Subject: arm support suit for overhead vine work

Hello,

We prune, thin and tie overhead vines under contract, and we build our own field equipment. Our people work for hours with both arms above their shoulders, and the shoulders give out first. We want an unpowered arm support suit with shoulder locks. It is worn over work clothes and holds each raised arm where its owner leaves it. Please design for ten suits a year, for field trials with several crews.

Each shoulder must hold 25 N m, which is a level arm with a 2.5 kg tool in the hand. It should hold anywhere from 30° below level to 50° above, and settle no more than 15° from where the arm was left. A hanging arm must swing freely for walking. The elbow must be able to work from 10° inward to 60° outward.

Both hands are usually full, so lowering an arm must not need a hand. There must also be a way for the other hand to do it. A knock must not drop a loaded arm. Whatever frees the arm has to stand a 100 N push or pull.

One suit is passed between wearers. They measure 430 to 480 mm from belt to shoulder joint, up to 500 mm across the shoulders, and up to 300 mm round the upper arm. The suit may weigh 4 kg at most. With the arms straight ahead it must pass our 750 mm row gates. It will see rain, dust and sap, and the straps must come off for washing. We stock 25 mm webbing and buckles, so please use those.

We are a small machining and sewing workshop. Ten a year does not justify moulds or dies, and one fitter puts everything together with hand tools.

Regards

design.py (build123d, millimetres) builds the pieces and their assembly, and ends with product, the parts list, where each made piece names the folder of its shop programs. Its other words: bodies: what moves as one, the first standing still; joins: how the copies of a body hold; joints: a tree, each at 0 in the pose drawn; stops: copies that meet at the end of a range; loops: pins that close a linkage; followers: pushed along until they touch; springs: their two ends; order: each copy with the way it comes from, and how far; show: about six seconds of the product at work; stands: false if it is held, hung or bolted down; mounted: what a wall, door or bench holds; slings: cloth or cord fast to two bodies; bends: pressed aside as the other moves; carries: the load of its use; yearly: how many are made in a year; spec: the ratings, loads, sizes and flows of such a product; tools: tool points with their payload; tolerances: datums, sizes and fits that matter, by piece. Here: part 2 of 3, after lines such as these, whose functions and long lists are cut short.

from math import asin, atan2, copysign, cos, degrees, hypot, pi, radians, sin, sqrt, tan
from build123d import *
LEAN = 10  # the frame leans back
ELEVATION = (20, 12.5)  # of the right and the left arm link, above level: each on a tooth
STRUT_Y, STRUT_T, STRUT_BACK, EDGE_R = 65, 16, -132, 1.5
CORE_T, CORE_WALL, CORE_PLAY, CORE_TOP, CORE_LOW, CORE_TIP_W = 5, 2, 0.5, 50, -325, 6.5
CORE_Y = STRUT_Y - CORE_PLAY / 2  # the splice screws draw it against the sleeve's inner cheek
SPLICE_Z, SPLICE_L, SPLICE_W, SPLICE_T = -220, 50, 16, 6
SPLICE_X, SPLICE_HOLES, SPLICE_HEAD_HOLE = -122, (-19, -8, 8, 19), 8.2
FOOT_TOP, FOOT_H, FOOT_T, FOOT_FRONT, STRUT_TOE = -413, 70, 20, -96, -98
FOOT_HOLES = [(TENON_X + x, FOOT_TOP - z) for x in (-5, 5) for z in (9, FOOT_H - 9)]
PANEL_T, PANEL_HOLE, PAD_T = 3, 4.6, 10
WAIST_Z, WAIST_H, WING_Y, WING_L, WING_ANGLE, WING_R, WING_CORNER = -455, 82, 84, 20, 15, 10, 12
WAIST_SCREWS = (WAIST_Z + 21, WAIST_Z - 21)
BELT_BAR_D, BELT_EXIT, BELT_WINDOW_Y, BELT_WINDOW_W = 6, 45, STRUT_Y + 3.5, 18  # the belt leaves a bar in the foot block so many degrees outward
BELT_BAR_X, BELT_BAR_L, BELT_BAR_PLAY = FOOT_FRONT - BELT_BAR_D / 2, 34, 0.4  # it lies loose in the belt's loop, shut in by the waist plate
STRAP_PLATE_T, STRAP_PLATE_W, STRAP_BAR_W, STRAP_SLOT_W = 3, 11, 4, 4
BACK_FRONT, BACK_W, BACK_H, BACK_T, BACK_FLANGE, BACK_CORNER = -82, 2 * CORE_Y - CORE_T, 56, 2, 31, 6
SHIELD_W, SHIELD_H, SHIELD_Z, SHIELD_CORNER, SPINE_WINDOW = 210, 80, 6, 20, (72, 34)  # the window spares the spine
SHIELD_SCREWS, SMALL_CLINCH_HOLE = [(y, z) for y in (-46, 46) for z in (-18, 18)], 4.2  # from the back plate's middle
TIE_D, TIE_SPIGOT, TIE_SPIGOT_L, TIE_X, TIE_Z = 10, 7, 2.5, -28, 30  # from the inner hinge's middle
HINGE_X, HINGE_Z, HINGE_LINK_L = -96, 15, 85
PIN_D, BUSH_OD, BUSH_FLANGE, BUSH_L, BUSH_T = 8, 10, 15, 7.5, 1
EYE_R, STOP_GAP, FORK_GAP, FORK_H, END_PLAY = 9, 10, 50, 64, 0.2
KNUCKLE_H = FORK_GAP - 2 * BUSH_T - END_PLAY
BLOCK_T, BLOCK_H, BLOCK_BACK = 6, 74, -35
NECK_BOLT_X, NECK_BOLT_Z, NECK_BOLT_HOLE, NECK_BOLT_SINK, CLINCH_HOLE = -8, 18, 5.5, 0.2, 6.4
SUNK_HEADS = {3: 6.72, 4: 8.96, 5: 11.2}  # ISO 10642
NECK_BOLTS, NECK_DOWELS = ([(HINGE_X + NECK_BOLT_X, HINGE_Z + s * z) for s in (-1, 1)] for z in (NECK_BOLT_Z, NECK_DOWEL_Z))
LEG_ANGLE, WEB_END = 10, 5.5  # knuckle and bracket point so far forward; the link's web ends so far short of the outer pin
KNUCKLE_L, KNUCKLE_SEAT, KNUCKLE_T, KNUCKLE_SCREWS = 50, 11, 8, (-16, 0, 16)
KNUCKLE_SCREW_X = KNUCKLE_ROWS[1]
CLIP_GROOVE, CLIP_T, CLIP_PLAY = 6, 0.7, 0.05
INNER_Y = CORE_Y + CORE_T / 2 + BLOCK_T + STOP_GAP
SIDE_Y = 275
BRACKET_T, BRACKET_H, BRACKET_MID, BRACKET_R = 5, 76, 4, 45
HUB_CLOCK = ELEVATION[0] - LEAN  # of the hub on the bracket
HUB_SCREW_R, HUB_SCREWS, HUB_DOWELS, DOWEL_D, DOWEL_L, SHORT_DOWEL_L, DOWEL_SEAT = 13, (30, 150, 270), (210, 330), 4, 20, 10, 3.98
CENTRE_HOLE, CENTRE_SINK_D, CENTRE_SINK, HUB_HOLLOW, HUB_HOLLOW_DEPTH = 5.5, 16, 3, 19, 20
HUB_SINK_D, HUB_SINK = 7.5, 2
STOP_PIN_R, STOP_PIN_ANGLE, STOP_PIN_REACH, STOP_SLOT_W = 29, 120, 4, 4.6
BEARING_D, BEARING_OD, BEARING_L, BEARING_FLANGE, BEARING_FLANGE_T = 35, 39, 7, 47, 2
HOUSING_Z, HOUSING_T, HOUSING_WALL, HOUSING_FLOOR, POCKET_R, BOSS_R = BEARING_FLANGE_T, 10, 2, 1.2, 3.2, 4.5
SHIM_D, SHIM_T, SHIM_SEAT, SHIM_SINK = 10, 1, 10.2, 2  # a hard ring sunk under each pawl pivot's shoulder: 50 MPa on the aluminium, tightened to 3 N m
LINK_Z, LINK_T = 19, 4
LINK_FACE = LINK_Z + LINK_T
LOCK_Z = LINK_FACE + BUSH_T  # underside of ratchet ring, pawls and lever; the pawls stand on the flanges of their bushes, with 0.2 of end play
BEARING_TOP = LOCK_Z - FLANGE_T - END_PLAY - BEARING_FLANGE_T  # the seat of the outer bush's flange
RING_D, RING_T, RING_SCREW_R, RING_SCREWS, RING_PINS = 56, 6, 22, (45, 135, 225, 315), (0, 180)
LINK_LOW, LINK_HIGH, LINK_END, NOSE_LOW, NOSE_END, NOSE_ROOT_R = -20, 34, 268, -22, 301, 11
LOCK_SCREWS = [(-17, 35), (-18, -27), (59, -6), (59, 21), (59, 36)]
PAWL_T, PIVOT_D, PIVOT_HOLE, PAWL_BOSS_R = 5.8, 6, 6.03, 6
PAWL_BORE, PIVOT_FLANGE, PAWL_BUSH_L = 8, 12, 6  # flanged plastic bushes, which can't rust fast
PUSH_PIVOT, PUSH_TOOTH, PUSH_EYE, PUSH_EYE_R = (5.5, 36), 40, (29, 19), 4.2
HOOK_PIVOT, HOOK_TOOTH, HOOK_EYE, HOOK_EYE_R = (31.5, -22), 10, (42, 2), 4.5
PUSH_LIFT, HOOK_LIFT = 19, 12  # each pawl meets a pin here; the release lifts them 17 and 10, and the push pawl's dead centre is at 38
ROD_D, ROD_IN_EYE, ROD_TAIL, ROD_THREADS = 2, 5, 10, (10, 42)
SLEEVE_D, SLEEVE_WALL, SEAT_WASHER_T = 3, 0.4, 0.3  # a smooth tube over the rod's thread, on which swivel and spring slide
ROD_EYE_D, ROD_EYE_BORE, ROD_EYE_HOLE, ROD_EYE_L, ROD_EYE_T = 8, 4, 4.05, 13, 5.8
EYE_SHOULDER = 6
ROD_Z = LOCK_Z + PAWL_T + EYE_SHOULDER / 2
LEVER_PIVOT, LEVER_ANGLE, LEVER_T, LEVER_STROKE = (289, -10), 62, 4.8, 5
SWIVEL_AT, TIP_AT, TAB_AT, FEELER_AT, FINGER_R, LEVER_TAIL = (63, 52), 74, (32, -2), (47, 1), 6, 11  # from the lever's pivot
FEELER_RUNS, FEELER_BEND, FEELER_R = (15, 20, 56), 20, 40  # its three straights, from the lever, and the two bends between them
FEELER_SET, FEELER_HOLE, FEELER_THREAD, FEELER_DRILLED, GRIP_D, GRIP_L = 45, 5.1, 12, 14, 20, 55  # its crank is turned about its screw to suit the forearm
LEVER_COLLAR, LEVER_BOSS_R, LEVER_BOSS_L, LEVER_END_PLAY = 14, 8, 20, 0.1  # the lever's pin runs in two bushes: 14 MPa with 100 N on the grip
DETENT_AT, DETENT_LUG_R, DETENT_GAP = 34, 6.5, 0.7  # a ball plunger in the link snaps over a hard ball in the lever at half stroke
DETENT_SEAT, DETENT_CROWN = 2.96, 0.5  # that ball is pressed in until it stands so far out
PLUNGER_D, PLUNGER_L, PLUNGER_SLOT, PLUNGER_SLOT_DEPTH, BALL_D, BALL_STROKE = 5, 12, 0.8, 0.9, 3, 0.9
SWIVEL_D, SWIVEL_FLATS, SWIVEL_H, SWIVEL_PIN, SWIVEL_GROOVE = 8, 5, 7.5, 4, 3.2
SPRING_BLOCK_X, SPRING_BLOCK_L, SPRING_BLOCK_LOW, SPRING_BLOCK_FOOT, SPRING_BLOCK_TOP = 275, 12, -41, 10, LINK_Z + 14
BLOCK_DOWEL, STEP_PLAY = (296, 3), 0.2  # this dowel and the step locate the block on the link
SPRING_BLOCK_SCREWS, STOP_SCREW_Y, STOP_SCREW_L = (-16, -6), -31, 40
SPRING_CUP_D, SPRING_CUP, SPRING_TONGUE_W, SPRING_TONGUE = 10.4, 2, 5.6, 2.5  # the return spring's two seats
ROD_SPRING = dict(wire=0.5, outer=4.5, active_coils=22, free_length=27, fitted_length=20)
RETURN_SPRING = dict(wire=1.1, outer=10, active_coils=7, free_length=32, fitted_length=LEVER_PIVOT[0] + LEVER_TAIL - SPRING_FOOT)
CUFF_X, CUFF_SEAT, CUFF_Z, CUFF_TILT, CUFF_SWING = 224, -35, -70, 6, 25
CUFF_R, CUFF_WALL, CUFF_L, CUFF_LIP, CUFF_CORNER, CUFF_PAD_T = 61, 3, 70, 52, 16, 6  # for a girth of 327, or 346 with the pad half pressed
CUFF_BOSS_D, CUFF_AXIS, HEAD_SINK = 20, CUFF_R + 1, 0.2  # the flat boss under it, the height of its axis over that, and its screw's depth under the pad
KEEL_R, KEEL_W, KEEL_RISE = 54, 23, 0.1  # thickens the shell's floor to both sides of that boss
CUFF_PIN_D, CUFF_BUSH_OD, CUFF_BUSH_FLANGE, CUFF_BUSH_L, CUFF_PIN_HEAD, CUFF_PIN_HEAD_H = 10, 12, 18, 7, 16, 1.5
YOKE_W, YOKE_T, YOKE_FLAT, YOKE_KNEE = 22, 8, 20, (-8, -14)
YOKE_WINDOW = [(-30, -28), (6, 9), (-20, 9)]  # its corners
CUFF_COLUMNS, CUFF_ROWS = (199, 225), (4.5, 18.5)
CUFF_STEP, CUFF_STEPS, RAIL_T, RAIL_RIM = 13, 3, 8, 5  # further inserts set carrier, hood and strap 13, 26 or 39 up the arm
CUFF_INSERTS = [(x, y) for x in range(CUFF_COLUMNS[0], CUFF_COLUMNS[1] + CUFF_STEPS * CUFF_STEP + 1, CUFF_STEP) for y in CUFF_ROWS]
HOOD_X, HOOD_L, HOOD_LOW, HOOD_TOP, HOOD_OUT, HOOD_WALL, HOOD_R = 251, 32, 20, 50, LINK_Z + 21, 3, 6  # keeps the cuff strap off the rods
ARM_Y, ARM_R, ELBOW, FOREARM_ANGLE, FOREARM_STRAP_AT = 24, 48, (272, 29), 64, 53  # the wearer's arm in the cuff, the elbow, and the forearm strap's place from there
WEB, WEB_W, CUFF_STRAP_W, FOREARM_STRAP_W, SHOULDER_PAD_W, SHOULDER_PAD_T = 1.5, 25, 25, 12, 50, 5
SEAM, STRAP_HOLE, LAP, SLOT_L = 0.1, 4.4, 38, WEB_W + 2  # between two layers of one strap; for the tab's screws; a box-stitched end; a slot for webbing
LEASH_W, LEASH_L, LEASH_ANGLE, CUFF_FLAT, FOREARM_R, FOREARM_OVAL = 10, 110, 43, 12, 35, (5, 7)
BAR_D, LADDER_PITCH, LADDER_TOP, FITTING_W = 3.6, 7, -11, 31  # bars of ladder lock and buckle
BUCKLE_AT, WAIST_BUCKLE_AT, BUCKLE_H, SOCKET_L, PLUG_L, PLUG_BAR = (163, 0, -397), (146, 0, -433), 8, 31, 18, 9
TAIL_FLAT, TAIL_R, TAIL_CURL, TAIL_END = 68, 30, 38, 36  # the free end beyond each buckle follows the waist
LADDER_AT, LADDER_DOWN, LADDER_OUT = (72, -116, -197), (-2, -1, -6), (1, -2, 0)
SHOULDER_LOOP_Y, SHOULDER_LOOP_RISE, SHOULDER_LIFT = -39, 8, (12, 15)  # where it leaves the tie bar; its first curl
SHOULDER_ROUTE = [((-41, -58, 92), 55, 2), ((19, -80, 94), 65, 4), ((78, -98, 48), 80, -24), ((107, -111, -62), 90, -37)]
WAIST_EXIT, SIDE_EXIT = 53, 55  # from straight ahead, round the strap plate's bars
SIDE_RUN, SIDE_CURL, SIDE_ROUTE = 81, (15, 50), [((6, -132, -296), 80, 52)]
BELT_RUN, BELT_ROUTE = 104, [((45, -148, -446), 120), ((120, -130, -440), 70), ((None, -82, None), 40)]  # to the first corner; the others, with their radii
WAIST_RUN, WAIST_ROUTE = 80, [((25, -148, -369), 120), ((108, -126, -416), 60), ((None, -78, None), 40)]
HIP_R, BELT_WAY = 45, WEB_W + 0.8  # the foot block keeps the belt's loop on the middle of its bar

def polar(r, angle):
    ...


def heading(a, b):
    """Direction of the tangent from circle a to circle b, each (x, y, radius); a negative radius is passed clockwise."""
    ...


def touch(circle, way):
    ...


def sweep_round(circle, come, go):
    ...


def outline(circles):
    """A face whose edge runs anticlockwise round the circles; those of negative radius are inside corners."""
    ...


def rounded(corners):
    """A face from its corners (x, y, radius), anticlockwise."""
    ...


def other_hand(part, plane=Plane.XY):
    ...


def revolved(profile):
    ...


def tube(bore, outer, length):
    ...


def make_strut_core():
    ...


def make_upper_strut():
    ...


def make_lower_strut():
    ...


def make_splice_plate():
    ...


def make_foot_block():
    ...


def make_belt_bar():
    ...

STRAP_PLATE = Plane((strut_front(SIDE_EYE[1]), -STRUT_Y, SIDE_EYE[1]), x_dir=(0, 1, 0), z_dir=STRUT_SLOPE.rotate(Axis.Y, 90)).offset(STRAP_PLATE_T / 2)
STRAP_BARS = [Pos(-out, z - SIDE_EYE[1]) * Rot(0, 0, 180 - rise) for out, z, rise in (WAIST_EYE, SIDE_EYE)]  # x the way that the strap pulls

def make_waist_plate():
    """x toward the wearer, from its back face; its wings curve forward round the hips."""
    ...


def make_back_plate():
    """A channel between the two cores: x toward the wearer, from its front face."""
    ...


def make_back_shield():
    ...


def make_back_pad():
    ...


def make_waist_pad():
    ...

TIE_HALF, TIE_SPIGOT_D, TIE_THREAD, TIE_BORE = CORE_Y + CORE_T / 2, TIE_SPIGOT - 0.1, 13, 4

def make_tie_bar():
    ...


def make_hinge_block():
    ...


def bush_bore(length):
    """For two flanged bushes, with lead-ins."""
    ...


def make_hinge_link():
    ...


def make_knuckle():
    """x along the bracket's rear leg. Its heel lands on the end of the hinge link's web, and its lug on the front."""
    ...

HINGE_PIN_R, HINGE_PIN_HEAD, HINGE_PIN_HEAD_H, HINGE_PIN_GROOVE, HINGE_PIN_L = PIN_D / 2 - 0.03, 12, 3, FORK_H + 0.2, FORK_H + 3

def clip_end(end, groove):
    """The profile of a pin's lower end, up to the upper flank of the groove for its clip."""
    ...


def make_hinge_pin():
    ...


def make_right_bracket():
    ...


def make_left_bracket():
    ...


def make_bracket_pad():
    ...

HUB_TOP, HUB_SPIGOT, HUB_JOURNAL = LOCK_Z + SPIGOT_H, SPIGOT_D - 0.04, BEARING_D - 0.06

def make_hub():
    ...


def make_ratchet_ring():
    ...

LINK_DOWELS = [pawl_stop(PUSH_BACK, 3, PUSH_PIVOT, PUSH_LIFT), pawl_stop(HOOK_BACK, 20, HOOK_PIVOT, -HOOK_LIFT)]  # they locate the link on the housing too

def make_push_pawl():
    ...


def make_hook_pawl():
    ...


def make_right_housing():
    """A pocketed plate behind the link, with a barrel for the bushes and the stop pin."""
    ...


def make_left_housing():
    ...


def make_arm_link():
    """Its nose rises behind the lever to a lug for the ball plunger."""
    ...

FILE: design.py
TAB_SCREWS = [polar(TIP_AT, LEVER_ANGLE), TAB_AT]
DETENT_BALL = polar(DETENT_AT, LEVER_ANGLE + LEVER_STROKE / 2)


def make_elbow_lever():
    """Its heel rests on the spring block, its tail takes the return spring, and its finger carries tab and feeler: 240 MPa with 100 N on the grip."""
    heel = (SPRING_BLOCK_X - LEVER_PIVOT[0], NOSE_LOW - LEVER_PIVOT[1] + 3, 3)
    with BuildPart() as lever:
        with BuildSketch():
            add(outline([heel, (LEVER_TAIL - 4, -15, -4), (LEVER_TAIL + 2, -26, 2), (LEVER_TAIL + 4, -26, 2), (24, -13, -5), (*TAB_AT, FINGER_R), (*FEELER_AT, FINGER_R), (21, 14, -7),
                         (*TAB_SCREWS[0], 7), (-15, 3, -6)]))
            with Locations((LEVER_TAIL, STOP_SCREW_Y - LEVER_PIVOT[1])):
                RectangleRounded(2 * SPRING_TONGUE, SPRING_TONGUE_W, 0.5)
            Circle(TIE_SPIGOT / 2, mode=Mode.SUBTRACT)
            with Locations(*[polar(r, LEVER_ANGLE) for r in SWIVEL_AT], *TAB_SCREWS):
                Circle(2, mode=Mode.SUBTRACT)  # reamed for the swivels; M4 for the tab
            with Locations(FEELER_AT):
                Circle(FEELER_HOLE / 2, mode=Mode.SUBTRACT)
            with Locations(DETENT_BALL):
                Circle(DETENT_SEAT / 2, mode=Mode.SUBTRACT)
        extrude(amount=LEVER_T / 2, both=True)
    return lever.part


LEVER_PIN_SHOULDER, LEVER_PIN_TOP, LEVER_PIN_GROOVE = LINK_Z + BUSH_T, LOCK_Z + TIE_SPIGOT_L, LINK_Z - LEVER_BOSS_L - BUSH_T - LEVER_END_PLAY
LEVER_PIN_END = LEVER_PIN_GROOVE - 2.9


def make_lever_pin():
    """The lever is screwed onto its collar."""
    collar, spigot, floor = LEVER_COLLAR / 2, TIE_SPIGOT_D / 2, LEVER_PIN_TOP - TIE_THREAD
    return revolved([*clip_end(LEVER_PIN_END, LEVER_PIN_GROOVE), (HINGE_PIN_R, LEVER_PIN_SHOULDER), (collar, LEVER_PIN_SHOULDER), (collar, LOCK_Z), (spigot, LOCK_Z),
                     (spigot, LEVER_PIN_TOP - 0.3), (spigot - 0.3, LEVER_PIN_TOP), (2.5, LEVER_PIN_TOP), (2.5, floor), (2.1, floor), (2.1, floor - 2), (0, floor - 2.8)])  # M5


def feeler_path():
    """From the lever's face down along z, cranked toward +x."""
    setback = FEELER_R * tan(radians(FEELER_BEND / 2))
    first = Vector(0, 0, -FEELER_RUNS[0] - setback)
    second = first + Vector(0, 0, -FEELER_RUNS[1] - 2 * setback).rotate(Axis.Y, -FEELER_BEND)
    return [Vector(), first, second, second - Vector(0, 0, FEELER_RUNS[2] + setback)]


def make_feeler():
    with BuildPart() as feeler:
        with BuildLine():
            FilletPolyline(*feeler_path(), radius=FEELER_R)
        with BuildSketch():
            Circle(TIE_D / 2)
            Circle(TIE_BORE / 2, mode=Mode.SUBTRACT)
        sweep()
        Hole(2.1, FEELER_DRILLED)
        Hole(2.5, FEELER_THREAD)  # M5
    return feeler.part


STOP_SCREW_Z = LOCK_Z + LEVER_T / 2
BLOCK_PIVOT = (LEVER_PIVOT[0] - SPRING_BLOCK_X, LEVER_PIVOT[1])


def make_right_spring_block():
    """Its foot lies behind the link, with a boss for the two bushes of the lever's pin."""
    low, side, top = LINK_Z - SPRING_BLOCK_FOOT, SPRING_BLOCK_L / 2, SPRING_BLOCK_SCREWS[1] + 5
    pin, bore = (BLOCK_DOWEL[0] - SPRING_BLOCK_X, BLOCK_DOWEL[1]), bush_bore(LEVER_BOSS_L)
    with BuildPart() as block:
        with BuildSketch(Plane.XY.offset(low)):
            add(outline([(2 - side, SPRING_BLOCK_LOW + 2, 2), (side - 2, SPRING_BLOCK_LOW + 2, 2), (side + 5.2, BLOCK_PIVOT[1] - LEVER_BOSS_R - 6.2, -5.2), (*BLOCK_PIVOT, LEVER_BOSS_R + 1),
                         (*pin, BOSS_R), (side + 2, top + 8, -8), (2 - side, top - 2, 2)]))
            with Locations(*[(0, y) for y in SPRING_BLOCK_SCREWS]):
                Circle(2.25, mode=Mode.SUBTRACT)
            with Locations(pin):
                Circle(DOWEL_SEAT / 2, mode=Mode.SUBTRACT)
        extrude(amount=SPRING_BLOCK_TOP - low)
        with Locations((0, NOSE_LOW, LINK_Z)):
            Box(60, 40, 40, align=(Align.CENTER, Align.MIN, Align.MIN), mode=Mode.SUBTRACT)  # step for the link
        with Locations((*BLOCK_PIVOT, LINK_Z - LEVER_BOSS_L / 2)):
            Cylinder(LEVER_BOSS_R, LEVER_BOSS_L)
            add(bore, mode=Mode.SUBTRACT)
        with Locations(Plane.YZ * Pos(STOP_SCREW_Y, STOP_SCREW_Z)):
            Hole(2)  # M4
            with Locations((0, 0, SPRING_BLOCK_L / 2)):
                Hole(SPRING_CUP_D / 2, SPRING_CUP)
    return block.part


def make_left_spring_block():
    return other_hand(make_right_spring_block(), Plane.YZ)


EYES = (PUSH_EYE, HOOK_EYE)
SWIVELS = [Vector(LEVER_PIVOT) + Vector(polar(r, LEVER_ANGLE)) for r in SWIVEL_AT]
ROD_RUNS = [swivel - Vector(eye) for eye, swivel in zip(EYES, SWIVELS)]
ROD_START = ROD_EYE_L - ROD_IN_EYE
ROD_LENGTHS = [round(run.length + ROD_TAIL - ROD_START) for run in ROD_RUNS]
PAWL_TURNS = ((PUSH_PIVOT, PUSH_LIFT), (HOOK_PIVOT, -HOOK_LIFT))
ROD_LIFTS = [round(run.length - (swivel - Vector(pivot) - (Vector(eye) - Vector(pivot)).rotate(Axis.Z, turn)).length, 2)  # with its pawl on the stop
             for run, swivel, eye, (pivot, turn) in zip(ROD_RUNS, SWIVELS, EYES, PAWL_TURNS)]
SLEEVE_L = ROD_SPRING["fitted_length"] + SWIVEL_FLATS


def rod(length):
    """M2 at both ends."""
    r = ROD_D / 2
    return revolved([(0, 0), (r - 0.2, 0), (r, 0.2), (r, length - 0.2), (r - 0.2, length), (0, length)])


def make_upper_rod():
    return rod(ROD_LENGTHS[0])


def make_lower_rod():
    return rod(ROD_LENGTHS[1])


def make_rod_sleeve():
    return tube(SLEEVE_D - 2 * SLEEVE_WALL, SLEEVE_D, SLEEVE_L)


def make_rod_eye():
    with BuildPart() as eye:
        with BuildSketch():
            add(outline([(0, 0, ROD_EYE_D / 2), (6.5, -4.5, -2.5), (ROD_EYE_L, -2, 0), (ROD_EYE_L, 2, 0), (6.5, 4.5, -2.5)]))
            Circle(ROD_EYE_HOLE / 2, mode=Mode.SUBTRACT)
        extrude(amount=ROD_EYE_T / 2, both=True)
        with Locations(Plane.YZ.offset(ROD_EYE_L)):
            Hole(1, ROD_IN_EYE + 1)  # M2
            Hole(0.8, ROD_IN_EYE + 3)
    return eye.part


SWIVEL_NECK, SWIVEL_END, SWIVEL_HOLE = -LEVER_T - 0.15, -LEVER_T - 1.6, ROD_Z - LOCK_Z - LEVER_T
SWIVEL_SHANK, SWIVEL_BORE, SWIVEL_MOUTH, SWIVEL_CLIP_T = SWIVEL_PIN - 0.05, SLEEVE_D + 0.1, SLEEVE_D + 0.5, 0.6


def make_swivel():
    r, groove = SWIVEL_SHANK / 2, SWIVEL_GROOVE / 2
    with BuildPart() as swivel:
        add(revolved([(0, SWIVEL_END), (r - 0.3, SWIVEL_END), (r, SWIVEL_END + 0.3), (r, SWIVEL_NECK - SWIVEL_CLIP_T - CLIP_PLAY), (groove, SWIVEL_NECK - SWIVEL_CLIP_T - CLIP_PLAY), (groove, SWIVEL_NECK), (r, SWIVEL_NECK),
                      (r, 0), (SWIVEL_D / 2, 0), (SWIVEL_D / 2, SWIVEL_H), (0, SWIVEL_H)]))
        Box(SWIVEL_FLATS, 20, 20, mode=Mode.INTERSECT)  # seats for the spring and the nut
        with Locations(*[Plane((side * SWIVEL_FLATS / 2, 0, SWIVEL_HOLE), z_dir=(side, 0, 0)) for side in (-1, 1)]):
            CounterSinkHole(SWIVEL_BORE / 2, SWIVEL_MOUTH / 2, SWIVEL_FLATS, 90)
    return swivel.part


def coil(spring):
    return tube(spring["outer"] - 2 * spring["wire"], spring["outer"], spring["fitted_length"])


def make_rod_spring():
    return coil(ROD_SPRING)


def make_return_spring():
    return coil(RETURN_SPRING)


CUFF = Pos(CUFF_X, CUFF_SEAT, CUFF_Z) * Rot(0, 0, CUFF_TILT) * Rot(-90, 0, 0)  # on the yoke: x along the arm, z up the cuff's pin
CUFF_FLOOR = CUFF_AXIS - CUFF_R + CUFF_WALL
CUFF_PIN_L, CUFF_PIN_SHANK = CUFF_BUSH_L + END_PLAY, CUFF_PIN_D - 0.06


def make_right_cuff_carrier():
    """A rail behind the link, with a yoke that reaches in under the arm and a hood over the rods."""
    rail, top, under = LINK_Z - RAIL_T, CUFF_ROWS[1] + RAIL_RIM, CUFF_SEAT - YOKE_T
    (x0, y0), (x1, y1) = CUFF_INSERTS[0], CUFF_INSERTS[-1]
    with BuildPart() as carrier:
        with BuildSketch(Plane.YZ.offset(CUFF_X)):  # the yoke
            add(rounded([(under, CUFF_Z - YOKE_W / 2, 3), (CUFF_SEAT, CUFF_Z - YOKE_W / 2, 1), (CUFF_SEAT, CUFF_Z + YOKE_FLAT - 2, 10), (*YOKE_KNEE, 0), (top - 2, rail + 1, 0),
                         (top - 2, LINK_Z, 0), (NOSE_LOW, LINK_Z, 0), (under, CUFF_Z + YOKE_FLAT + 8, 60)]))
            add(rounded([(y, z, 3) for y, z in YOKE_WINDOW]), mode=Mode.SUBTRACT)
        extrude(amount=YOKE_W / 2, dir=polar(1, CUFF_TILT), both=True)
        with Locations(*[CUFF * Rot(0, 0, swing) * Pos(0, 0, BUSH_T + CUFF_AXIS) for swing in (-CUFF_SWING, CUFF_SWING)]):
            Cylinder(CUFF_R, 2 * CUFF_L, rotation=(0, -90, 0), mode=Mode.SUBTRACT)  # the shell lands on these two faces
        with BuildSketch(Plane.XY.offset(rail)):
            with Locations(((x0 + x1) / 2, (y0 + y1) / 2)):
                RectangleRounded(x1 - x0 + 2 * RAIL_RIM, y1 - y0 + 2 * RAIL_RIM, 2)
        extrude(amount=RAIL_T)
        with BuildSketch(Plane.YZ.offset(HOOD_X)):  # the hood
            inner, roof = HOOD_OUT - HOOD_WALL, HOOD_TOP - HOOD_WALL
            add(rounded([(top, rail + 2, 0), (HOOD_TOP, LINK_Z - HOOD_WALL, 3), (HOOD_TOP, HOOD_OUT, HOOD_R), (HOOD_LOW, HOOD_OUT, 1.4), (HOOD_LOW, inner, 1.4),
                         (roof, inner, HOOD_R - HOOD_WALL), (roof, LINK_Z, 2), (top, LINK_Z, 0)]))
        extrude(amount=HOOD_L / 2, both=True)
        with BuildSketch(Plane.XY.offset(rail)):
            with Locations(*CUFF_INSERTS):
                Circle(3)  # for inserts M5
        extrude(amount=RAIL_T, mode=Mode.SUBTRACT)
        with Locations(CUFF * Pos(0, 0, -YOKE_T) * Rot(180, 0, 0)):
            CounterBoreHole(CUFF_BUSH_OD / 2, CUFF_PIN_HEAD / 2 + 0.5, YOKE_T + BUSH_T - CUFF_BUSH_L, YOKE_T + 1)
    return carrier.part


def make_left_cuff_carrier():
    return other_hand(make_right_cuff_carrier())


def make_cuff_shell():
    """A trough along x, flared at both ends, whose lips stay below the arm's widest line."""
    bore, half = CUFF_R - CUFF_WALL, CUFF_L / 2
    with BuildPart() as shell:
        with BuildSketch(Plane.XY.offset(CUFF_AXIS)):
            Polygon((-half, bore + EDGE_R), (2 * EDGE_R - half, bore), (half - 2 * EDGE_R, bore), (half, bore + EDGE_R), (half, CUFF_R), (-half, CUFF_R), align=None)
        revolve(axis=Axis((0, 0, CUFF_AXIS), (1, 0, 0)))
        with BuildSketch(Plane.YZ):
            with Locations((0, KEEL_R + KEEL_RISE)):
                Circle(KEEL_R)
            with Locations((0, CUFF_AXIS)):
                Circle(bore + 1, mode=Mode.SUBTRACT)
        extrude(amount=KEEL_W / 2, both=True)
        with BuildSketch(Plane.XZ):
            RectangleRounded(CUFF_L + 0.2, 2 * CUFF_LIP, CUFF_CORNER)
        extrude(amount=CUFF_AXIS, both=True, mode=Mode.INTERSECT)
        Cylinder(CUFF_BOSS_D / 2, CUFF_WALL, align=(Align.CENTER, Align.CENTER, Align.MIN))
        with Locations((0, 0, CUFF_FLOOR - HEAD_SINK)):
            CounterSinkHole(2.2, SUNK_HEADS[4] / 2, CUFF_FLOOR, 90)
    return shell.part


def make_cuff_pin():
    r, head, low = CUFF_PIN_SHANK / 2, CUFF_PIN_HEAD / 2, -CUFF_PIN_L - CUFF_PIN_HEAD_H
    return revolved([(2, low), (head - 0.4, low), (head, low + 0.4), (head, -CUFF_PIN_L), (r, -CUFF_PIN_L), (r, -0.3), (r - 0.3, 0), (2, 0)])  # M4


CUFF_PAD_W, CUFF_PAD_SPAN = CUFF_L - 6, 166  # it stands 3 over the shell's lips


def make_cuff_pad():
    with BuildPart() as pad:
        with BuildSketch(Plane.XZ):
            with Locations((CUFF_R - CUFF_WALL, 0)):
                Rectangle(CUFF_PAD_T, CUFF_PAD_W, align=(Align.MAX, Align.CENTER))
        revolve(axis=Axis.Z, revolution_arc=CUFF_PAD_SPAN)
    return pad.part


# ---- straps
# A strap is flat between its curls. Each curl, and each of the two ends, is a list of lines across it: (middle, way to the edge, normal).

def wrapped(plane, posts):
    """A strap that stands square on the plane and runs round posts (x, y, radius); the first and the last are its ends."""
    ways = [heading(a, b) for a, b in zip(posts, posts[1:])]

    def line(post, way):
        return plane.from_local_coords(touch(post, way)), plane.z_dir, plane.x_dir * sin(way) - plane.y_dir * cos(way)
    curls = [[line(post, come + sweep_round(post, come, go) * k / 12) for k in range(13)] for post, come, go in zip(posts[1:], ways, ways[1:])]
    return [[line(posts[0], ways[0])], *curls, [line(posts[-1], ways[-1])]]


def routed(start, across, corners, end):
    """A strap through corners (point, radius, lie). lie is the curl's slant in degrees, or a direction that lies in the flat after it."""
    points = [Vector(start), *[Vector(c[0]) for c in corners], Vector(end)]
    runs = [(b - a).normalized() for a, b in zip(points, points[1:])]
    normal = runs[0].cross(Vector(across)).normalized()
    curls = [[(points[0], normal.cross(runs[0]), normal)]]
    for point, (_, radius, lie), come, go in zip(points[1:], corners, runs, runs[1:]):
        across = normal.cross(come)
        axis = across * cos(radians(lie)) + come * sin(radians(lie)) if isinstance(lie, (int, float)) else normal.cross(go.cross(Vector(lie))).normalized()
        axis *= copysign(1, axis.dot(across))
        after = go.cross(axis).normalized()
        forward, onward = axis.cross(normal), axis.cross(after)
        angle = atan2(onward.dot(normal), onward.dot(forward))
        reach, arc, radius = radius * tan(abs(angle) / 2), radius * abs(angle), copysign(radius, angle)
        first, last = come.dot(axis) / come.dot(forward), go.dot(axis) / go.dot(onward)
        curl = []
        for f in (k / 8 for k in range(9)):
            n = normal * cos(angle * f) - forward * sin(angle * f)
            drift = first * (1 - f) ** 2 * (arc * f - reach * (1 + 2 * f)) + last * f * f * (arc * (f - 1) + reach * (3 - 2 * f))
            curl.append((point - forward * reach + (normal - n) * radius + axis * drift, axis * hypot(1, first + (last - first) * f), n))
        curls.append(curl)
        normal = after
    return [*curls, [(points[-1], normal.cross(runs[-1]), normal)]]


def joined(first, second):
    """One strap from two lengths, the second going on where the first ends."""
    (_, edge, normal), (_, other_edge, other_normal) = first[-1][0], second[0][0]
    side, up = copysign(1, edge.dot(other_edge)), copysign(1, normal.dot(other_normal))
    return first[:-1] + [[(p, e * side, n * up) for p, e, n in curl] for curl in second[1:]]


def backward(strap):
    return [curl[::-1] for curl in strap[::-1]]


def sized(strap, width, lift=0):
    return [[(p + n * lift, e * (width / 2), n) for p, e, n in curl] for curl in strap]


def band(strap, thick=WEB):
    """The solid strap."""
    sections = [[Wire.make_polygon([p + e * s + n * (t * thick / 2) for s, t in ((-1, -1), (1, -1), (1, 1), (-1, 1))]) for p, e, n in curl] for curl in strap]
    with BuildPart() as part:
        add([Solid.make_loft([a[-1], b[0]], ruled=True) for a, b in zip(sections, sections[1:])] + [Solid.make_loft(curl) for curl in sections[1:-1]])
    return part.part


def sewn_loop(plane, bar_d, lap=20):
    """Round a bar at the plane's origin; the strap leaves along x on the +y side, and its end is sewn under it."""
    r = (bar_d + WEB) / 2
    under = r - WEB - SEAM
    return wrapped(plane, [(3 * r + 2 + lap, under, 0), (3 * r + 2, under - 5, 5), (0, 0, -r), (3 * r + 2 + lap, r, 0)])


def threaded(plane, tail, curl=0):
    """Round the middle bar of a ladder at the plane's origin and back under its lip, where the pull on the strap pinches the tail."""
    r = (BAR_D + WEB) / 2
    bow = (tail, -r - TAIL_R, TAIL_R)
    end = Vector(bow[:2]) + Vector(TAIL_END, TAIL_R).rotate(Axis.Z, -curl)
    return wrapped(plane, [*([(end.X, end.Y, 0), bow] if curl else [(tail, -r, 0)]), (LADDER_PITCH, 0, -r), (0, 0, r), (LADDER_PITCH - 1.5, -WEB - SEAM, r + 0.01), (20, -r - 0.01 - WEB - SEAM, 0)])


def plane_of(origin, x, y):
    return Plane(origin, x_dir=Vector(x).normalized(), z_dir=Vector(x).cross(Vector(y)))


def lead_in(fitting, length, radius):
    """The corner at which a strap turns into the plane of a fitting."""
    point, edge, _ = fitting[-1][0]
    return point + (point - fitting[-2][-1][0]).normalized() * length, radius, edge


LADDER = plane_of(LADDER_AT, LADDER_DOWN, LADDER_OUT)
BUCKLES = [plane_of(at, (0, 1, 0), (1, 0, 0)) for at in (BUCKLE_AT, WAIST_BUCKLE_AT)]
SOCKET_BAR = (BAR_D / 2 - SOCKET_L, -WEB - SEAM - 0.01)
UP = (0, 0, 1)


def shoulder_strap():
    bar = sewn_loop(plane_of((HINGE_X + TIE_X, SHOULDER_LOOP_Y, HINGE_Z + TIE_Z), Vector(1, 0, 0).rotate(Axis.Y, -SHOULDER_LOOP_RISE), UP), TIE_D)
    lock = sewn_loop(plane_of(LADDER.from_local_coords((LADDER_TOP, 0)), -LADDER.x_dir, -LADDER.y_dir), BAR_D)
    start, across, _ = bar[-1][0]
    over = routed(start, across, [(lead_in(bar, 10, 0)[0], *SHOULDER_LIFT), *SHOULDER_ROUTE, lead_in(lock, 32, 120)], lock[-1][0][0])
    return joined(joined(bar, over), backward(lock))


def shoulder_pad():
    """It lies under the strap from the shoulder blade to the ladder lock, and narrows at both ends."""
    strap = shoulder_strap()[3:-1]
    ends = []
    for inner, outer, length in ((strap[1][0], strap[0][-1], 22), (strap[-3][-1], strap[-2][0], 38)):
        run = (outer[0] - inner[0]).normalized()
        across = inner[2].cross(run)
        ends.append([(inner[0] + run * length, across * copysign(0.6, across.dot(inner[1])), inner[2])])
    return sized([ends[0], *strap[1:-2], ends[1]], SHOULDER_PAD_W, (WEB + SHOULDER_PAD_T) / 2)


def plate_loop(bar, exit_angle):
    """The sewn loop on a bar of the right strap plate."""
    outward = Plane(STRAP_PLATE.location * bar)
    way = STRAP_PLATE.z_dir * cos(radians(exit_angle)) + outward.x_dir * sin(radians(exit_angle))
    return sewn_loop(plane_of(outward.origin, way, STRAP_PLATE.z_dir), hypot(STRAP_BAR_W, STRAP_PLATE_T), LAP)


def slung(loop, run, curl, corners, fitting):
    """From a sewn loop straight on to its first curl, and through the corners to a fitting."""
    start, across, _ = loop[-1][0]
    first = lead_in(loop, run - (start - loop[-2][-1][0]).length, 0)[0]
    return joined(joined(loop, routed(start, across, [(first, *curl), *corners], fitting[-1][0][0])), backward(fitting))


def side_strap():
    lock = threaded(LADDER, 108)
    return slung(plate_loop(STRAP_BARS[1], SIDE_EXIT), SIDE_RUN, SIDE_CURL, [*SIDE_ROUTE, lead_in(lock, 28, 120)], lock)


def round_waist(loop, run, route, buckle, to_plug):
    """Round the right side to its buckle: sewn to the socket, or threaded through the plug, to be mirrored for the left.
    Nothing is sewn onto the length that runs through the plug, so that it draws in by 250 and lets out by 90."""
    if to_plug:
        fitting = threaded(plane_of(buckle.origin - Vector(0, PLUG_BAR), (0, -1, 0), (1, 0, 0)), TAIL_FLAT, TAIL_CURL)
    else:
        fitting = sewn_loop(plane_of(buckle.from_local_coords(SOCKET_BAR), (0, -1, 0), (-1, 0, 0)), BAR_D)
    front = fitting[-1][0][0]
    return slung(loop, run, (HIP_R, UP), [((x or front.X, y, z or front.Z), r, UP) for (x, y, z), r in route], fitting)


def belt(to_plug):
    """From the loose bar in the foot block, through the waist plate and round the hip."""
    loop = sewn_loop(plane_of((BELT_BAR_X, -STRUT_Y, WAIST_Z), polar(1, -BELT_EXIT), (1, 0, 0)), BELT_BAR_D, LAP)
    return round_waist(loop, BELT_RUN, BELT_ROUTE, BUCKLES[0], to_plug)


def waist_strap(to_plug):
    """From the strap plate down over the hip bone; it crosses under the belt to a buckle of its own."""
    return round_waist(plate_loop(STRAP_BARS[0], WAIST_EXIT), WAIST_RUN, WAIST_ROUTE, BUCKLES[1], to_plug)


CUFF_STRAP_Y, CUFF_STRAP_R = (CUFF * Pos(HOOD_X - CUFF_STRAP_W / 2 - CUFF_X, 0, BUSH_T + CUFF_AXIS - CUFF_R)).position.Y + CUFF_R, CUFF_R + WEB / 2


def cuff_strap():
    """Round shell, link, hood and arm, with a flat on the inner side for the leash. It closes on itself with hook and loop, and lets out for a girth of 360."""
    half, bow = WEB / 2, ARM_Y + ARM_R - CUFF_STRAP_Y - CUFF_FLAT
    hood, top = (HOOD_TOP - HOOD_R, HOOD_OUT - HOOD_R, HOOD_R + half), (ARM_Y, CUFF_Z, ARM_R + half)
    lap = Vector(polar(WEB + SEAM, degrees(heading(top, hood)) - 90))
    leaves, arrives = (Vector(touch(post, heading(top, hood))) for post in (top, hood))
    first, last = leaves + (arrives - leaves) * 0.1, leaves + (arrives - leaves) * 0.9 + lap
    return wrapped(Plane.YZ, [(first.X, first.Y, 0), hood, (HOOD_LOW + 2, HOOD_OUT - 2, 2 + half), (NOSE_LOW + 1.3, LINK_FACE - 1.3, 2 + half), (CUFF_STRAP_Y, CUFF_Z, CUFF_STRAP_R),
                              (CUFF_STRAP_Y + CUFF_FLAT, CUFF_Z - CUFF_STRAP_R + bow, bow), (top[0] + lap.X, top[1] + lap.Y, top[2]), (last.X, last.Y, 0)])


def forearm_strap():
    """Hook-and-loop tape, wound snugly round the forearm and onto itself: it peels open, and fits girths of 240 to 400."""
    (y, z), step = FOREARM_OVAL, (WEB + SEAM) / 2
    turns = [(-y, z, -2), (-y, -z, -1), (y, -z, -1), (y, z, 0), (-y, z, 0), (-y, -z, 1), (y, -z, 1)]
    posts = [(across, CUFF_Z + up, FOREARM_R + layer * step) for across, up, layer in turns]
    return wrapped(Plane.YZ, [(0, CUFF_Z + z + posts[0][2], 0), *posts, (y + posts[-1][2] + step / 2, CUFF_Z, 0)])


def elbow_leash():
    """It ties the forearm strap to the cuff strap past the elbow's axis, where its length stays the same at any bend, so that the cuff can't ride up the arm.
    One end is bar-tacked to the forearm strap; the other lies on the cuff strap with hook and loop, to suit the cuff's setting."""
    sewn, laid, r = CUFF_Z - FOREARM_OVAL[1] - FOREARM_R - (WEB + SEAM) / 2 - WEB, CUFF_Z - CUFF_STRAP_R - WEB, LEASH_W
    return wrapped(Plane.XZ, [(FOREARM_STRAP_W / 2, sewn, 0), (-LEASH_W, sewn - r, r), (-4 * LEASH_W, laid + r, -r), (-LEASH_L, laid, 0)])

STRAPS = {  # each with its thickness
    "shoulder_strap": lambda: (sized(shoulder_strap(), WEB_W), WEB),
    "shoulder_pad": lambda: (shoulder_pad(), SHOULDER_PAD_T),
    "side_strap": lambda: (sized(side_strap(), WEB_W), WEB),
    "right_waist_strap": lambda: (sized(waist_strap(to_plug=False), WEB_W), WEB),
    "left_waist_strap": lambda: (sized(waist_strap(to_plug=True), WEB_W), WEB),
    "right_belt": lambda: (sized(belt(to_plug=False), WEB_W), WEB),
    "left_belt": lambda: (sized(belt(to_plug=True), WEB_W), WEB),
    "cuff_strap": lambda: (sized(cuff_strap(), CUFF_STRAP_W), WEB),
    "forearm_strap": lambda: (sized(forearm_strap(), FOREARM_STRAP_W), WEB),
    "elbow_leash": lambda: (sized(elbow_leash(), LEASH_W), WEB),
}


def make_right_shoulder_strap():
    return band(*STRAPS["shoulder_strap"]())


def make_left_shoulder_strap():
    return other_hand(make_right_shoulder_strap(), Plane.XZ)


def make_right_shoulder_pad():
    return band(*STRAPS["shoulder_pad"]())


def make_left_shoulder_pad():
    return other_hand(make_right_shoulder_pad(), Plane.XZ)


def make_right_side_strap():
    return band(*STRAPS["side_strap"]())


def make_left_side_strap():
    return other_hand(make_right_side_strap(), Plane.XZ)


def make_right_waist_strap():
    return band(*STRAPS["right_waist_strap"]())


def make_left_waist_strap():
    return other_hand(band(*STRAPS["left_waist_strap"]()), Plane.XZ)


def make_right_belt():
    return band(*STRAPS["right_belt"]())


def make_left_belt():
    return other_hand(band(*STRAPS["left_belt"]()), Plane.XZ)


def make_cuff_strap():
    return band(*STRAPS["cuff_strap"]())


def make_forearm_strap():
    return band(*STRAPS["forearm_strap"]())


def make_elbow_leash():
    return band(*STRAPS["elbow_leash"]())


def make_release_tab():
    """For the other hand. It is screwed to the lever's tip and to its finger, so that a pull on its end frees the lock at any height of the arm."""
    with BuildPart() as tab:
        with BuildSketch():
            with Locations(TAB_SCREWS[0]):
                add(outline([(0, 0, 6.5), (*polar(SWIVEL_AT[0] - TIP_AT, LEVER_ANGLE), -4), (-22, -26, -22), (-15, -84, 1), (-3, -88, 1), (-39, -34, 52)]))
            with Locations(*TAB_SCREWS):
                Circle(STRAP_HOLE / 2, mode=Mode.SUBTRACT)
        extrude(amount=WEB / 2, both=True)
    return tab.part


# ---- bought parts

def screw(d, length, head, hexagon):
    with BuildPart() as part:
        add(revolved([(0, -length), (0.4 * d, -length), (d / 2, 0.1 * d - length), *head, (0, head[-1][1])]))
        with BuildSketch(Plane.XY.offset(head[-1][1])):
            RegularPolygon(hexagon / 2, 6, major_radius=False)
        extrude(amount=-0.36 * d, mode=Mode.SUBTRACT)
    return part.part


def cap_screw(d, length):  # ISO 4762
    r, hexagon = {3: (2.75, 2.5), 4: (3.5, 3), 5: (4.25, 4)}[d]
    return screw(d, length, [(d / 2, 0), (r, 0), (r, 0.9 * d), (r - 0.1 * d, d)], hexagon)


def button_screw(d, length):  # ISO 7380
    r, hexagon = {3: (2.85, 2), 4: (3.8, 2.5), 5: (4.75, 3)}[d]
    return screw(d, length, [(d / 2, 0), (r, 0), (r, 0.08 * d), (0.88 * r, 0.25 * d), (0.7 * r, 0.42 * d), (0.46 * r, 0.55 * d)], hexagon)


def countersunk_screw(d, length):  # ISO 10642
    return screw(d, length, [(d / 2, (d - SUNK_HEADS[d]) / 2), (SUNK_HEADS[d] / 2, 0)], {3: 2, 4: 2.5, 5: 3}[d])


SHOULDER_SCREWS = {4: (3, 0.5, 5, 1, 2.2), 6: (5, 0.8, 9.5, 2.4, 3.86)}  # shoulder: thread, pitch, length, the neck's length and diameter


def shoulder_screw(d, shoulder):
    """The shoulder's end is at z = 0."""
    (size, _, length, neck, neck_d), (r, height, hexagon) = SHOULDER_SCREWS[d], {4: (3.5, 3, 2), 6: (5, 4.5, 3)}[d]
    return screw(size, length, [(size / 2, -neck), (neck_d / 2, -neck), (neck_d / 2, 0), (d / 2 - 0.005, 0), (d / 2 - 0.005, shoulder), (r, shoulder), (r, shoulder + height - 0.4),
                                (r - 0.4, shoulder + height)], hexagon)


def tapping_screw(length):  # pan head, 4.2
    with BuildPart() as part:
        add(revolved([(0, -length), (0.4, -length), (2.1, 3.4 - length), (2.1, 0), (4, 0), (4, 2), (2.6, 3.5), (0, 3.5)]))
        with BuildSketch(Plane.XY.offset(3.5)):
            Rectangle(4.2, 1)
            Rectangle(1, 4.2)
        extrude(amount=-2, mode=Mode.SUBTRACT)
    return part.part


NUTS = {2: (4, 1.6, 2.2), 4: (7, 3.2, 5), 5: (8, 4.7, 5)}  # across flats, height of ISO 4032, height of ISO 10511 with its nylon ring


def nut(d, locking=False):
    flats, height, with_ring = NUTS[d]
    with BuildPart() as part:
        with BuildSketch():
            RegularPolygon(flats / 2, 6, major_radius=False)
        extrude(amount=height)
        if locking:
            with Locations((0, 0, height)):
                Cone(0.47 * flats, 0.4 * flats, with_ring - height, align=(Align.CENTER, Align.CENTER, Align.MIN))
        Hole(d / 2)
    return part.part


def e_clip(groove, outer, thick):  # DIN 6799
    with BuildPart() as part:
        with BuildSketch():
            Circle(outer / 2)
            Circle(groove / 2, mode=Mode.SUBTRACT)
            Rectangle(outer, 0.85 * groove, align=(Align.MIN, Align.CENTER), mode=Mode.SUBTRACT)
        extrude(amount=thick)
    return part.part


def dowel(length=DOWEL_L):  # ISO 8734, hardened
    r = DOWEL_D / 2
    return revolved([(0, 0), (r - 0.2, 0), (r, 0.6), (r, length - 0.4), (r - 0.2, length), (0, length)])


def clinch_nut(d):
    shank, body, height = {3: (SMALL_CLINCH_HOLE, 6.3, 1.5), 5: (CLINCH_HOLE, 8.7, 2)}[d]
    return revolved([(d / 2, -0.9), (shank / 2, -0.9), (shank / 2, 0), (body / 2, 0), (body / 2, height), (d / 2, height)])


def spring_pin():  # ISO 8752 3 x 10
    with BuildPart() as part:
        add(revolved([(0.9, 0), (1.2, 0), (1.5, 0.6), (1.5, 9.4), (1.2, 10), (0.9, 10)]))
        Box(3, 0.3, 20, align=(Align.MIN, Align.CENTER, Align.CENTER), mode=Mode.SUBTRACT)
    return part.part


def insert():  # M5 x 6, set hot
    return revolved([(2.5, -6), (3, -6), (3, 0), (2.5, 0)])


def bush(bore=PIN_D, outer=BUSH_OD, flange=BUSH_FLANGE, length=BUSH_L, thick=BUSH_T):
    r, low = outer / 2, thick - length
    return revolved([(bore / 2 + 0.01, low), (r - 0.45, low), (r, low + 0.8), (r, 0), (flange / 2, 0), (flange / 2, thick), (bore / 2 + 0.01, thick)])


def plunger_body():
    """Its nose is at z = 0."""
    r = BALL_D / 2
    lip = 0.12 * r
    mouth = sqrt(r * r - (r - BALL_STROKE - lip) ** 2) + 0.02
    with BuildPart() as body:
        with Locations((0, 0, -PLUNGER_L / 2)):
            Cylinder(PLUNGER_D / 2, PLUNGER_L)
        chamfer(body.edges().filter_by(GeomType.CIRCLE), 0.08 * PLUNGER_D)
        with Locations((0, 0, -lip / 2)):
            Cylinder(mouth, lip, mode=Mode.SUBTRACT)  # rolled in, keeps the ball
        with Locations((0, 0, -lip - 0.3 * PLUNGER_L)):
            Cylinder(r + 0.05, 0.6 * PLUNGER_L, mode=Mode.SUBTRACT)  # room for the spring
        with Locations((0, 0, PLUNGER_SLOT_DEPTH / 2 - PLUNGER_L)):
            Box(2 * PLUNGER_D, PLUNGER_SLOT, PLUNGER_SLOT_DEPTH, mode=Mode.SUBTRACT)
    return body.part


def plunger_ball():
    with BuildPart() as ball:
        with Locations((0, 0, BALL_STROKE - BALL_D / 2)):
            Sphere(BALL_D / 2)
    return ball.part


def steel_ball():
    with BuildPart() as ball:
        Sphere(BALL_D / 2)
    return ball.part


def ladder_lock():
    """For 25 webbing: x along the strap from the middle bar, y outward."""
    with BuildPart() as lock:
        with BuildSketch(Plane.XZ):
            with Locations((1, 0)):
                RectangleRounded(32, FITTING_W, 3)
                Rectangle(32, WEB_W + 1, mode=Mode.SUBTRACT)
        extrude(amount=2.5, both=True)
        with Locations((LADDER_TOP, 0), (0, 0), (LADDER_PITCH, 0)):
            Cylinder(BAR_D / 2, WEB_W + 2)
        with Locations((LADDER_PITCH, 0)):
            Box(10, BAR_D - 1.2, WEB_W + 2, align=(Align.MIN, Align.CENTER, Align.CENTER))  # thumb tab
    return lock.part


def buckle_socket():
    with BuildPart() as socket:
        with BuildSketch(Plane.XZ):
            with Locations((-SOCKET_L / 2, 0)):
                RectangleRounded(SOCKET_L, FITTING_W, 2)
            with Locations((-13, 19), (-13, -19)):
                Ellipse(7, 8, mode=Mode.SUBTRACT)  # bays where fingers reach the prongs
            with Locations((-SOCKET_L, 0)):
                Rectangle(14, WEB_W + 1, mode=Mode.SUBTRACT)
        extrude(amount=BUCKLE_H / 2, both=True)
        with Locations((-11, 0)):
            Box(22, BUCKLE_H - 2.8, WEB_W + 1, mode=Mode.SUBTRACT)
        with Locations((-13, 0)):
            Box(14, BUCKLE_H - 2.8, FITTING_W, mode=Mode.SUBTRACT)
        with Locations(SOCKET_BAR):
            Cylinder(BAR_D / 2, WEB_W + 2)
    return socket.part


def buckle_plug():
    with BuildPart() as plug:
        with BuildSketch(Plane.XZ):
            with Locations((PLUG_L / 2, 0)):
                RectangleRounded(PLUG_L, FITTING_W, 2)
            with Locations((PLUG_L, 0)):
                Rectangle(2 * PLUG_L - 8, WEB_W + 1, mode=Mode.SUBTRACT)
        extrude(amount=BUCKLE_H / 2, both=True)
        with BuildSketch(Plane.XZ):  # prongs, each with a shoulder behind the socket's mouth
            Polygon((1, 10), (1, 12.8), (-6.1, 12.8), (-6.1, 15.5), (-14, 14), (-21, 8), (-21, 6), (-13, 10), align=None)
            mirror(about=Plane.XZ)
        extrude(amount=BUCKLE_H / 2 - 1.6, both=True)
        with Locations((PLUG_BAR, 0), (PLUG_BAR + LADDER_PITCH, 0)):
            Cylinder(BAR_D / 2, WEB_W + 2)
    return plug.part


# ---- places: each is given for the right side, and the left is its mirror image

SHOULDER_HEIGHT = (WAIST_H / 2 - WAIST_Z) * cos(radians(LEAN)) - FOOT_FRONT * sin(radians(LEAN))  # above the waist plate's lower edge
FRAME = Pos(0, 0, SHOULDER_HEIGHT) * Rot(0, -LEAN, 0)
OUTWARD, FLIP, ALONG = Rot(90, 0, 0), Rot(180, 0, 0), Rot(0, 90, 0)
FACING = Plane.YZ.location
STRUTS = [FRAME * Pos(0, -STRUT_Y, 0) * OUTWARD] * 2
CORES = [FRAME * Pos(0, -CORE_Y, 0) * OUTWARD] * 2
INNERS = [FRAME * Pos(HINGE_X, -INNER_Y, HINGE_Z) * Rot(0, 0, -90)] * 2
OUTERS = [place * Pos(HINGE_LINK_L, 0) for place in INNERS]
KNUCKLES = [place * Rot(0, 0, LEG_ANGLE) for place in OUTERS]
BRACKETS = [FRAME * Pos(0, -SIDE_Y, 0) * OUTWARD] * 2
HUBS = [place * Rot(0, 0, HUB_CLOCK) for place in BRACKETS]
ARMS = [place * Rot(0, 0, e - LEAN) for place, e in zip(BRACKETS, ELEVATION)]
LEVERS = [place * Pos(*LEVER_PIVOT) for place in ARMS]
CUFFS = [place * CUFF for place in ARMS]
FEELER = Pos(*FEELER_AT, LOCK_Z) * Rot(0, 0, FEELER_SET)
FOREARM = Pos(Vector(ELBOW) + Vector(polar(FOREARM_STRAP_AT, FOREARM_ANGLE)))  # the forearm strap's middle
RODS = [Pos(*eye, ROD_Z) * Rot(0, 0, degrees(atan2(run.Y, run.X))) for eye, run in zip(EYES, ROD_RUNS)]
FRAMES = [FRAME] * 2

# The stop screw's tip meets the lever's tail at the end of its stroke.
STOP_TIP = LEVER_PIVOT[0] + (LEVER_TAIL - SPRING_TONGUE + (STOP_SCREW_Y - LEVER_PIVOT[1] - 1.6) * sin(radians(LEVER_STROKE))) / cos(radians(LEVER_STROKE))


def pair(frames, *places, even="y"):
    """The right side's copies, then the left's. even: the piece's own axis along which it is symmetric, or along which its twin is mirrored."""
    def left(place):
        plane = Plane(place)
        origin, x, z = (Vector(v.X, -v.Y, v.Z) for v in (plane.origin, plane.x_dir, plane.z_dir))
        return Plane(origin, x_dir=-x if even == "x" else x, z_dir=-z if even == "z" else z).location
    places = places or [Location()]
    return [frames[0] * p for p in places] + [left(frames[1] * p) for p in places]


def on_rods(*distances):
    """Places along both rods with z along the rod, measured from each swivel."""
    return [place * Pos(run.length + d, 0) * ALONG * Rot(0, 0, 90) for place, run in zip(RODS, ROD_RUNS) for d in distances]


SPRING_SEAT = -SWIVEL_FLATS / 2 - ROD_SPRING["fitted_length"]
TAB_UNDER, PLUNGER_Z, DETENT_Z = LOCK_Z - WEB, LOCK_Z - DETENT_GAP, LOCK_Z - DETENT_CROWN + BALL_D / 2
BALL_Z = DETENT_Z - sqrt(BALL_D ** 2 - (DETENT_AT * radians(LEVER_STROKE / 2)) ** 2)
BALL_PRESSED = round(PLUNGER_Z + BALL_STROKE - BALL_D / 2 - BALL_Z, 2)  # at either end of the lever's stroke
SHIM_Z, SHIELD = LINK_Z - SHIM_SINK, FRAME * Pos(BACK_FRONT, 0, SHIELD_Z) * FACING
SHIELD_PLACES = [SHIELD * Pos(y, z + HINGE_Z - SHIELD_Z) for y, z in SHIELD_SCREWS]

if __name__ == "__main__":
    upper_strut, lower_strut, splice_plate, foot_block, tie_bar = make_upper_strut(), make_lower_strut(), make_splice_plate(), make_foot_block(), make_tie_bar()
    hinge_block, hinge_link, knuckle, hinge_pin = make_hinge_block(), make_hinge_link(), make_knuckle(), make_hinge_pin()
    hub, ratchet_ring, arm_link, cuff_shell = make_hub(), make_ratchet_ring(), make_arm_link(), make_cuff_shell()
    shoulder_bush, pawl_bush = bush(BEARING_D, BEARING_OD, BEARING_FLANGE, BEARING_L, BEARING_FLANGE_T), bush(PIVOT_HOLE, PAWL_BORE, PIVOT_FLANGE, PAWL_BUSH_L)
    push_pawl, hook_pawl, upper_rod, lower_rod, rod_eye, swivel = make_push_pawl(), make_hook_pawl(), make_upper_rod(), make_lower_rod(), make_rod_eye(), make_swivel()
    lever, feeler, rod_spring, return_spring = make_elbow_lever(), make_feeler(), make_rod_spring(), make_return_spring()
    cuff_pad, cuff_band, forearm_band, release_tab = make_cuff_pad(), make_cuff_strap(), make_forearm_strap(), make_release_tab()
    m2_nut, m4_nut, plate_screw, shim, short_dowel = nut(2), nut(4), tapping_screw(16), tube(5.05, SHIM_D, SHIM_T), dowel(SHORT_DOWEL_L)
    assembly = Compound(children=[
        *[p * make_strut_core() for p in pair(CORES, even="z")],  # Strut core
        *[p * upper_strut for p in pair(STRUTS, even="z")],  # Upper strut
        *[p * lower_strut for p in pair(STRUTS, even="z")],  # Lower strut
        *[p * splice_plate for p in pair(STRUTS, Pos(SPLICE_X, SPLICE_Z, -(STRUT_T + SPLICE_T) / 2), even="z")],  # Splice plate
        *[p * button_screw(4, 16) for p in pair(CORES, *[Pos(SPLICE_X, SPLICE_Z + z, CORE_T / 2) for z in SPLICE_HOLES])],  # Splice screw
        *[p * foot_block for p in pair(STRUTS, even="z")],  # Foot block
        *[p * button_screw(4, 25) for p in pair(STRUTS, *[Pos(x, z, FOOT_T / 2) for x, z in FOOT_HOLES])],  # Foot screw
        *[p * nut(4, locking=True) for p in pair(STRUTS, *[Pos(x, z, -FOOT_T / 2) * FLIP * Rot(0, 0, 90) for x, z in FOOT_HOLES])],  # Foot nut
        *[p * hinge_block for p in pair(INNERS, even="z")],  # Hinge block
        *[p * short_dowel for p in pair(CORES, *[Pos(x, z, SHORT_DOWEL_L - CORE_T / 2 + 0.3) * FLIP for x, z in NECK_DOWELS])],  # Neck dowel
        *[p * countersunk_screw(5, 16) for p in pair(CORES, *[Pos(x, z, CORE_T / 2 + BLOCK_T - NECK_BOLT_SINK) for x, z in NECK_BOLTS])],  # Neck bolt
        *[p * clinch_nut(5) for p in pair(CORES, *[Pos(x, z, -CORE_T / 2 - BACK_T) * FLIP for x, z in NECK_BOLTS])],  # Neck nut
        *[FRAME * Pos(HINGE_X + TIE_X, 0, HINGE_Z + s * TIE_Z) * OUTWARD * tie_bar for s in (1, -1)],  # Tie bar
        *[p * button_screw(5, 14) for p in pair(INNERS, *[Pos(-STOP_GAP, TIE_X, s * TIE_Z) * ALONG for s in (1, -1)])],  # Tie screw
        FRAME * Pos(BACK_FRONT, 0, HINGE_Z) * make_back_plate(),  # Back plate-1
        FRAME * Pos(FOOT_FRONT, 0, WAIST_Z) * make_waist_plate(),  # Waist plate-1
        *[p * plate_screw for p in pair(FRAMES, *[Pos(FOOT_FRONT + PANEL_T, -STRUT_Y, z) * FACING for z in WAIST_SCREWS])],  # Waist screw
        *[p * make_belt_bar() for p in pair(FRAMES, Pos(BELT_BAR_X, -STRUT_Y, WAIST_Z))],  # Belt bar
        FRAME * Pos(FOOT_FRONT + PANEL_T, 0, WAIST_Z) * FACING * make_waist_pad(),  # Waist pad-1
        SHIELD * make_back_shield(),  # Back shield-1
        *[p * Pos(0, 0, -BACK_T) * FLIP * clinch_nut(3) for p in SHIELD_PLACES],  # Shield nut
        *[p * Pos(0, 0, PANEL_T) * countersunk_screw(3, 8) for p in SHIELD_PLACES],  # Shield screw
        SHIELD * Pos(0, 0, PANEL_T) * make_back_pad(),  # Back pad-1
        *[p * hinge_link for p in pair(INNERS, even="z")],  # Hinge link
        *[p * bush() for p in pair(INNERS, Pos(0, 0, KNUCKLE_H / 2), FLIP * Pos(0, 0, KNUCKLE_H / 2))],  # Inner bush
        *[p * hinge_pin for p in pair(INNERS, Pos(0, 0, FORK_H / 2), Pos(HINGE_LINK_L, 0, FORK_H / 2))],  # Hinge pin
        *[p * e_clip(CLIP_GROOVE, 12, CLIP_T) for p in pair(INNERS, *[Pos(x, 0, FORK_H / 2 - HINGE_PIN_GROOVE - CLIP_T) * Rot(0, 0, -90) for x in (0, HINGE_LINK_L)])],  # Hinge clip
        *[p * knuckle for p in pair(KNUCKLES, even="z")],  # Knuckle
        *[p * bush() for p in pair(OUTERS, Pos(0, 0, KNUCKLE_H / 2), FLIP * Pos(0, 0, KNUCKLE_H / 2))],  # Outer bush
        pair(BRACKETS)[0] * make_right_bracket(),  # Right bracket-1
        pair(BRACKETS, even="z")[1] * make_left_bracket(),  # Left bracket-1
        *[p * countersunk_screw(5, 12) for p in pair(KNUCKLES, *[Pos(KNUCKLE_SCREW_X, -STOP_GAP, z) * OUTWARD for z in KNUCKLE_SCREWS])],  # Bracket screw
        *[p * hub for p in pair(HUBS, even="x")],  # Hub
        *[p * make_bracket_pad() for p in pair(BRACKETS, Pos(0, BRACKET_MID, -BRACKET_T) * FLIP)],  # Bracket pad
        *[p * dowel() for p in pair(HUBS, *[Pos(*polar(HUB_SCREW_R, a), -BRACKET_T) for a in HUB_DOWELS])],  # Hub dowel
        *[p * cap_screw(4, 30) for p in pair(HUBS, *[Pos(*polar(HUB_SCREW_R, a), HUB_TOP - HUB_SINK) for a in HUB_SCREWS])],  # Hub screw
        *[p * tube(5.3, 15, 1) for p in pair(HUBS, Pos(0, 0, HUB_TOP - CENTRE_SINK))],  # Centre washer
        *[p * button_screw(5, 30) for p in pair(HUBS, Pos(0, 0, HUB_TOP - CENTRE_SINK + 1))],  # Centre screw
        *[p * ratchet_ring for p in pair(HUBS, Pos(0, 0, LOCK_Z + RING_T / 2), even="z")],  # Ratchet ring
        *[p * button_screw(3, 10) for p in pair(HUBS, *[Pos(*polar(RING_SCREW_R, a), LOCK_Z + RING_T) for a in RING_SCREWS])],  # Ring screw
        *[p * spring_pin() for p in pair(HUBS, *[Pos(*polar(RING_SCREW_R, a), LOCK_Z + RING_T) * FLIP for a in RING_PINS])],  # Ring pin
        *[p * shoulder_bush for p in pair(ARMS, Pos(0, 0, BEARING_TOP), Pos(0, 0, HOUSING_Z) * FLIP)],  # Shoulder bush
        pair(ARMS)[0] * make_right_housing(),  # Right housing-1
        pair(ARMS, even="z")[1] * make_left_housing(),  # Left housing-1
        *[p * dowel() for p in pair(ARMS, Pos(*polar(STOP_PIN_R, STOP_PIN_ANGLE), DOWEL_L - STOP_PIN_REACH) * FLIP)],  # Stop pin
        *[p * dowel() for p in pair(ARMS, *[Pos(x, y, LINK_Z - HOUSING_T) for x, y in LINK_DOWELS])],  # Link dowel
        *[p * arm_link for p in pair(ARMS, Pos(0, 0, LINK_Z + LINK_T / 2), even="z")],  # Arm link
        *[p * button_screw(4, 14) for p in pair(ARMS, *[Pos(x, y, LINK_FACE) for x, y in LOCK_SCREWS])],  # Link screw
        *[p * shim for p in pair(ARMS, *[Pos(x, y, SHIM_Z) for x, y in (PUSH_PIVOT, HOOK_PIVOT)])],  # Shim
        *[p * push_pawl for p in pair(ARMS, Pos(0, 0, LOCK_Z + PAWL_T / 2), even="z")],  # Push pawl
        *[p * hook_pawl for p in pair(ARMS, Pos(0, 0, LOCK_Z + PAWL_T / 2), even="z")],  # Hook pawl
        *[p * pawl_bush for p in pair(ARMS, *[Pos(x, y, LOCK_Z) * FLIP for x, y in (PUSH_PIVOT, HOOK_PIVOT)])],  # Pawl bush
        *[p * shoulder_screw(PIVOT_D, 12) for p in pair(ARMS, *[Pos(x, y, SHIM_Z + SHIM_T) for x, y in (PUSH_PIVOT, HOOK_PIVOT)])],  # Pawl pivot
        *[p * shoulder_screw(ROD_EYE_BORE, EYE_SHOULDER) for p in pair(ARMS, *[Pos(x, y, LOCK_Z + PAWL_T) for x, y in EYES])],  # Eye screw
        *[p * rod_eye for p in pair(ARMS, *RODS)],  # Rod eye
        *[p * upper_rod for p in pair(ARMS, RODS[0] * Pos(ROD_START, 0) * ALONG)],  # Upper rod
        *[p * lower_rod for p in pair(ARMS, RODS[1] * Pos(ROD_START, 0) * ALONG)],  # Lower rod
        *[p * m2_nut for p in pair(ARMS, *[place * Pos(ROD_EYE_L, 0) * ALONG * Rot(0, 0, 90) for place in RODS])],  # Eye nut
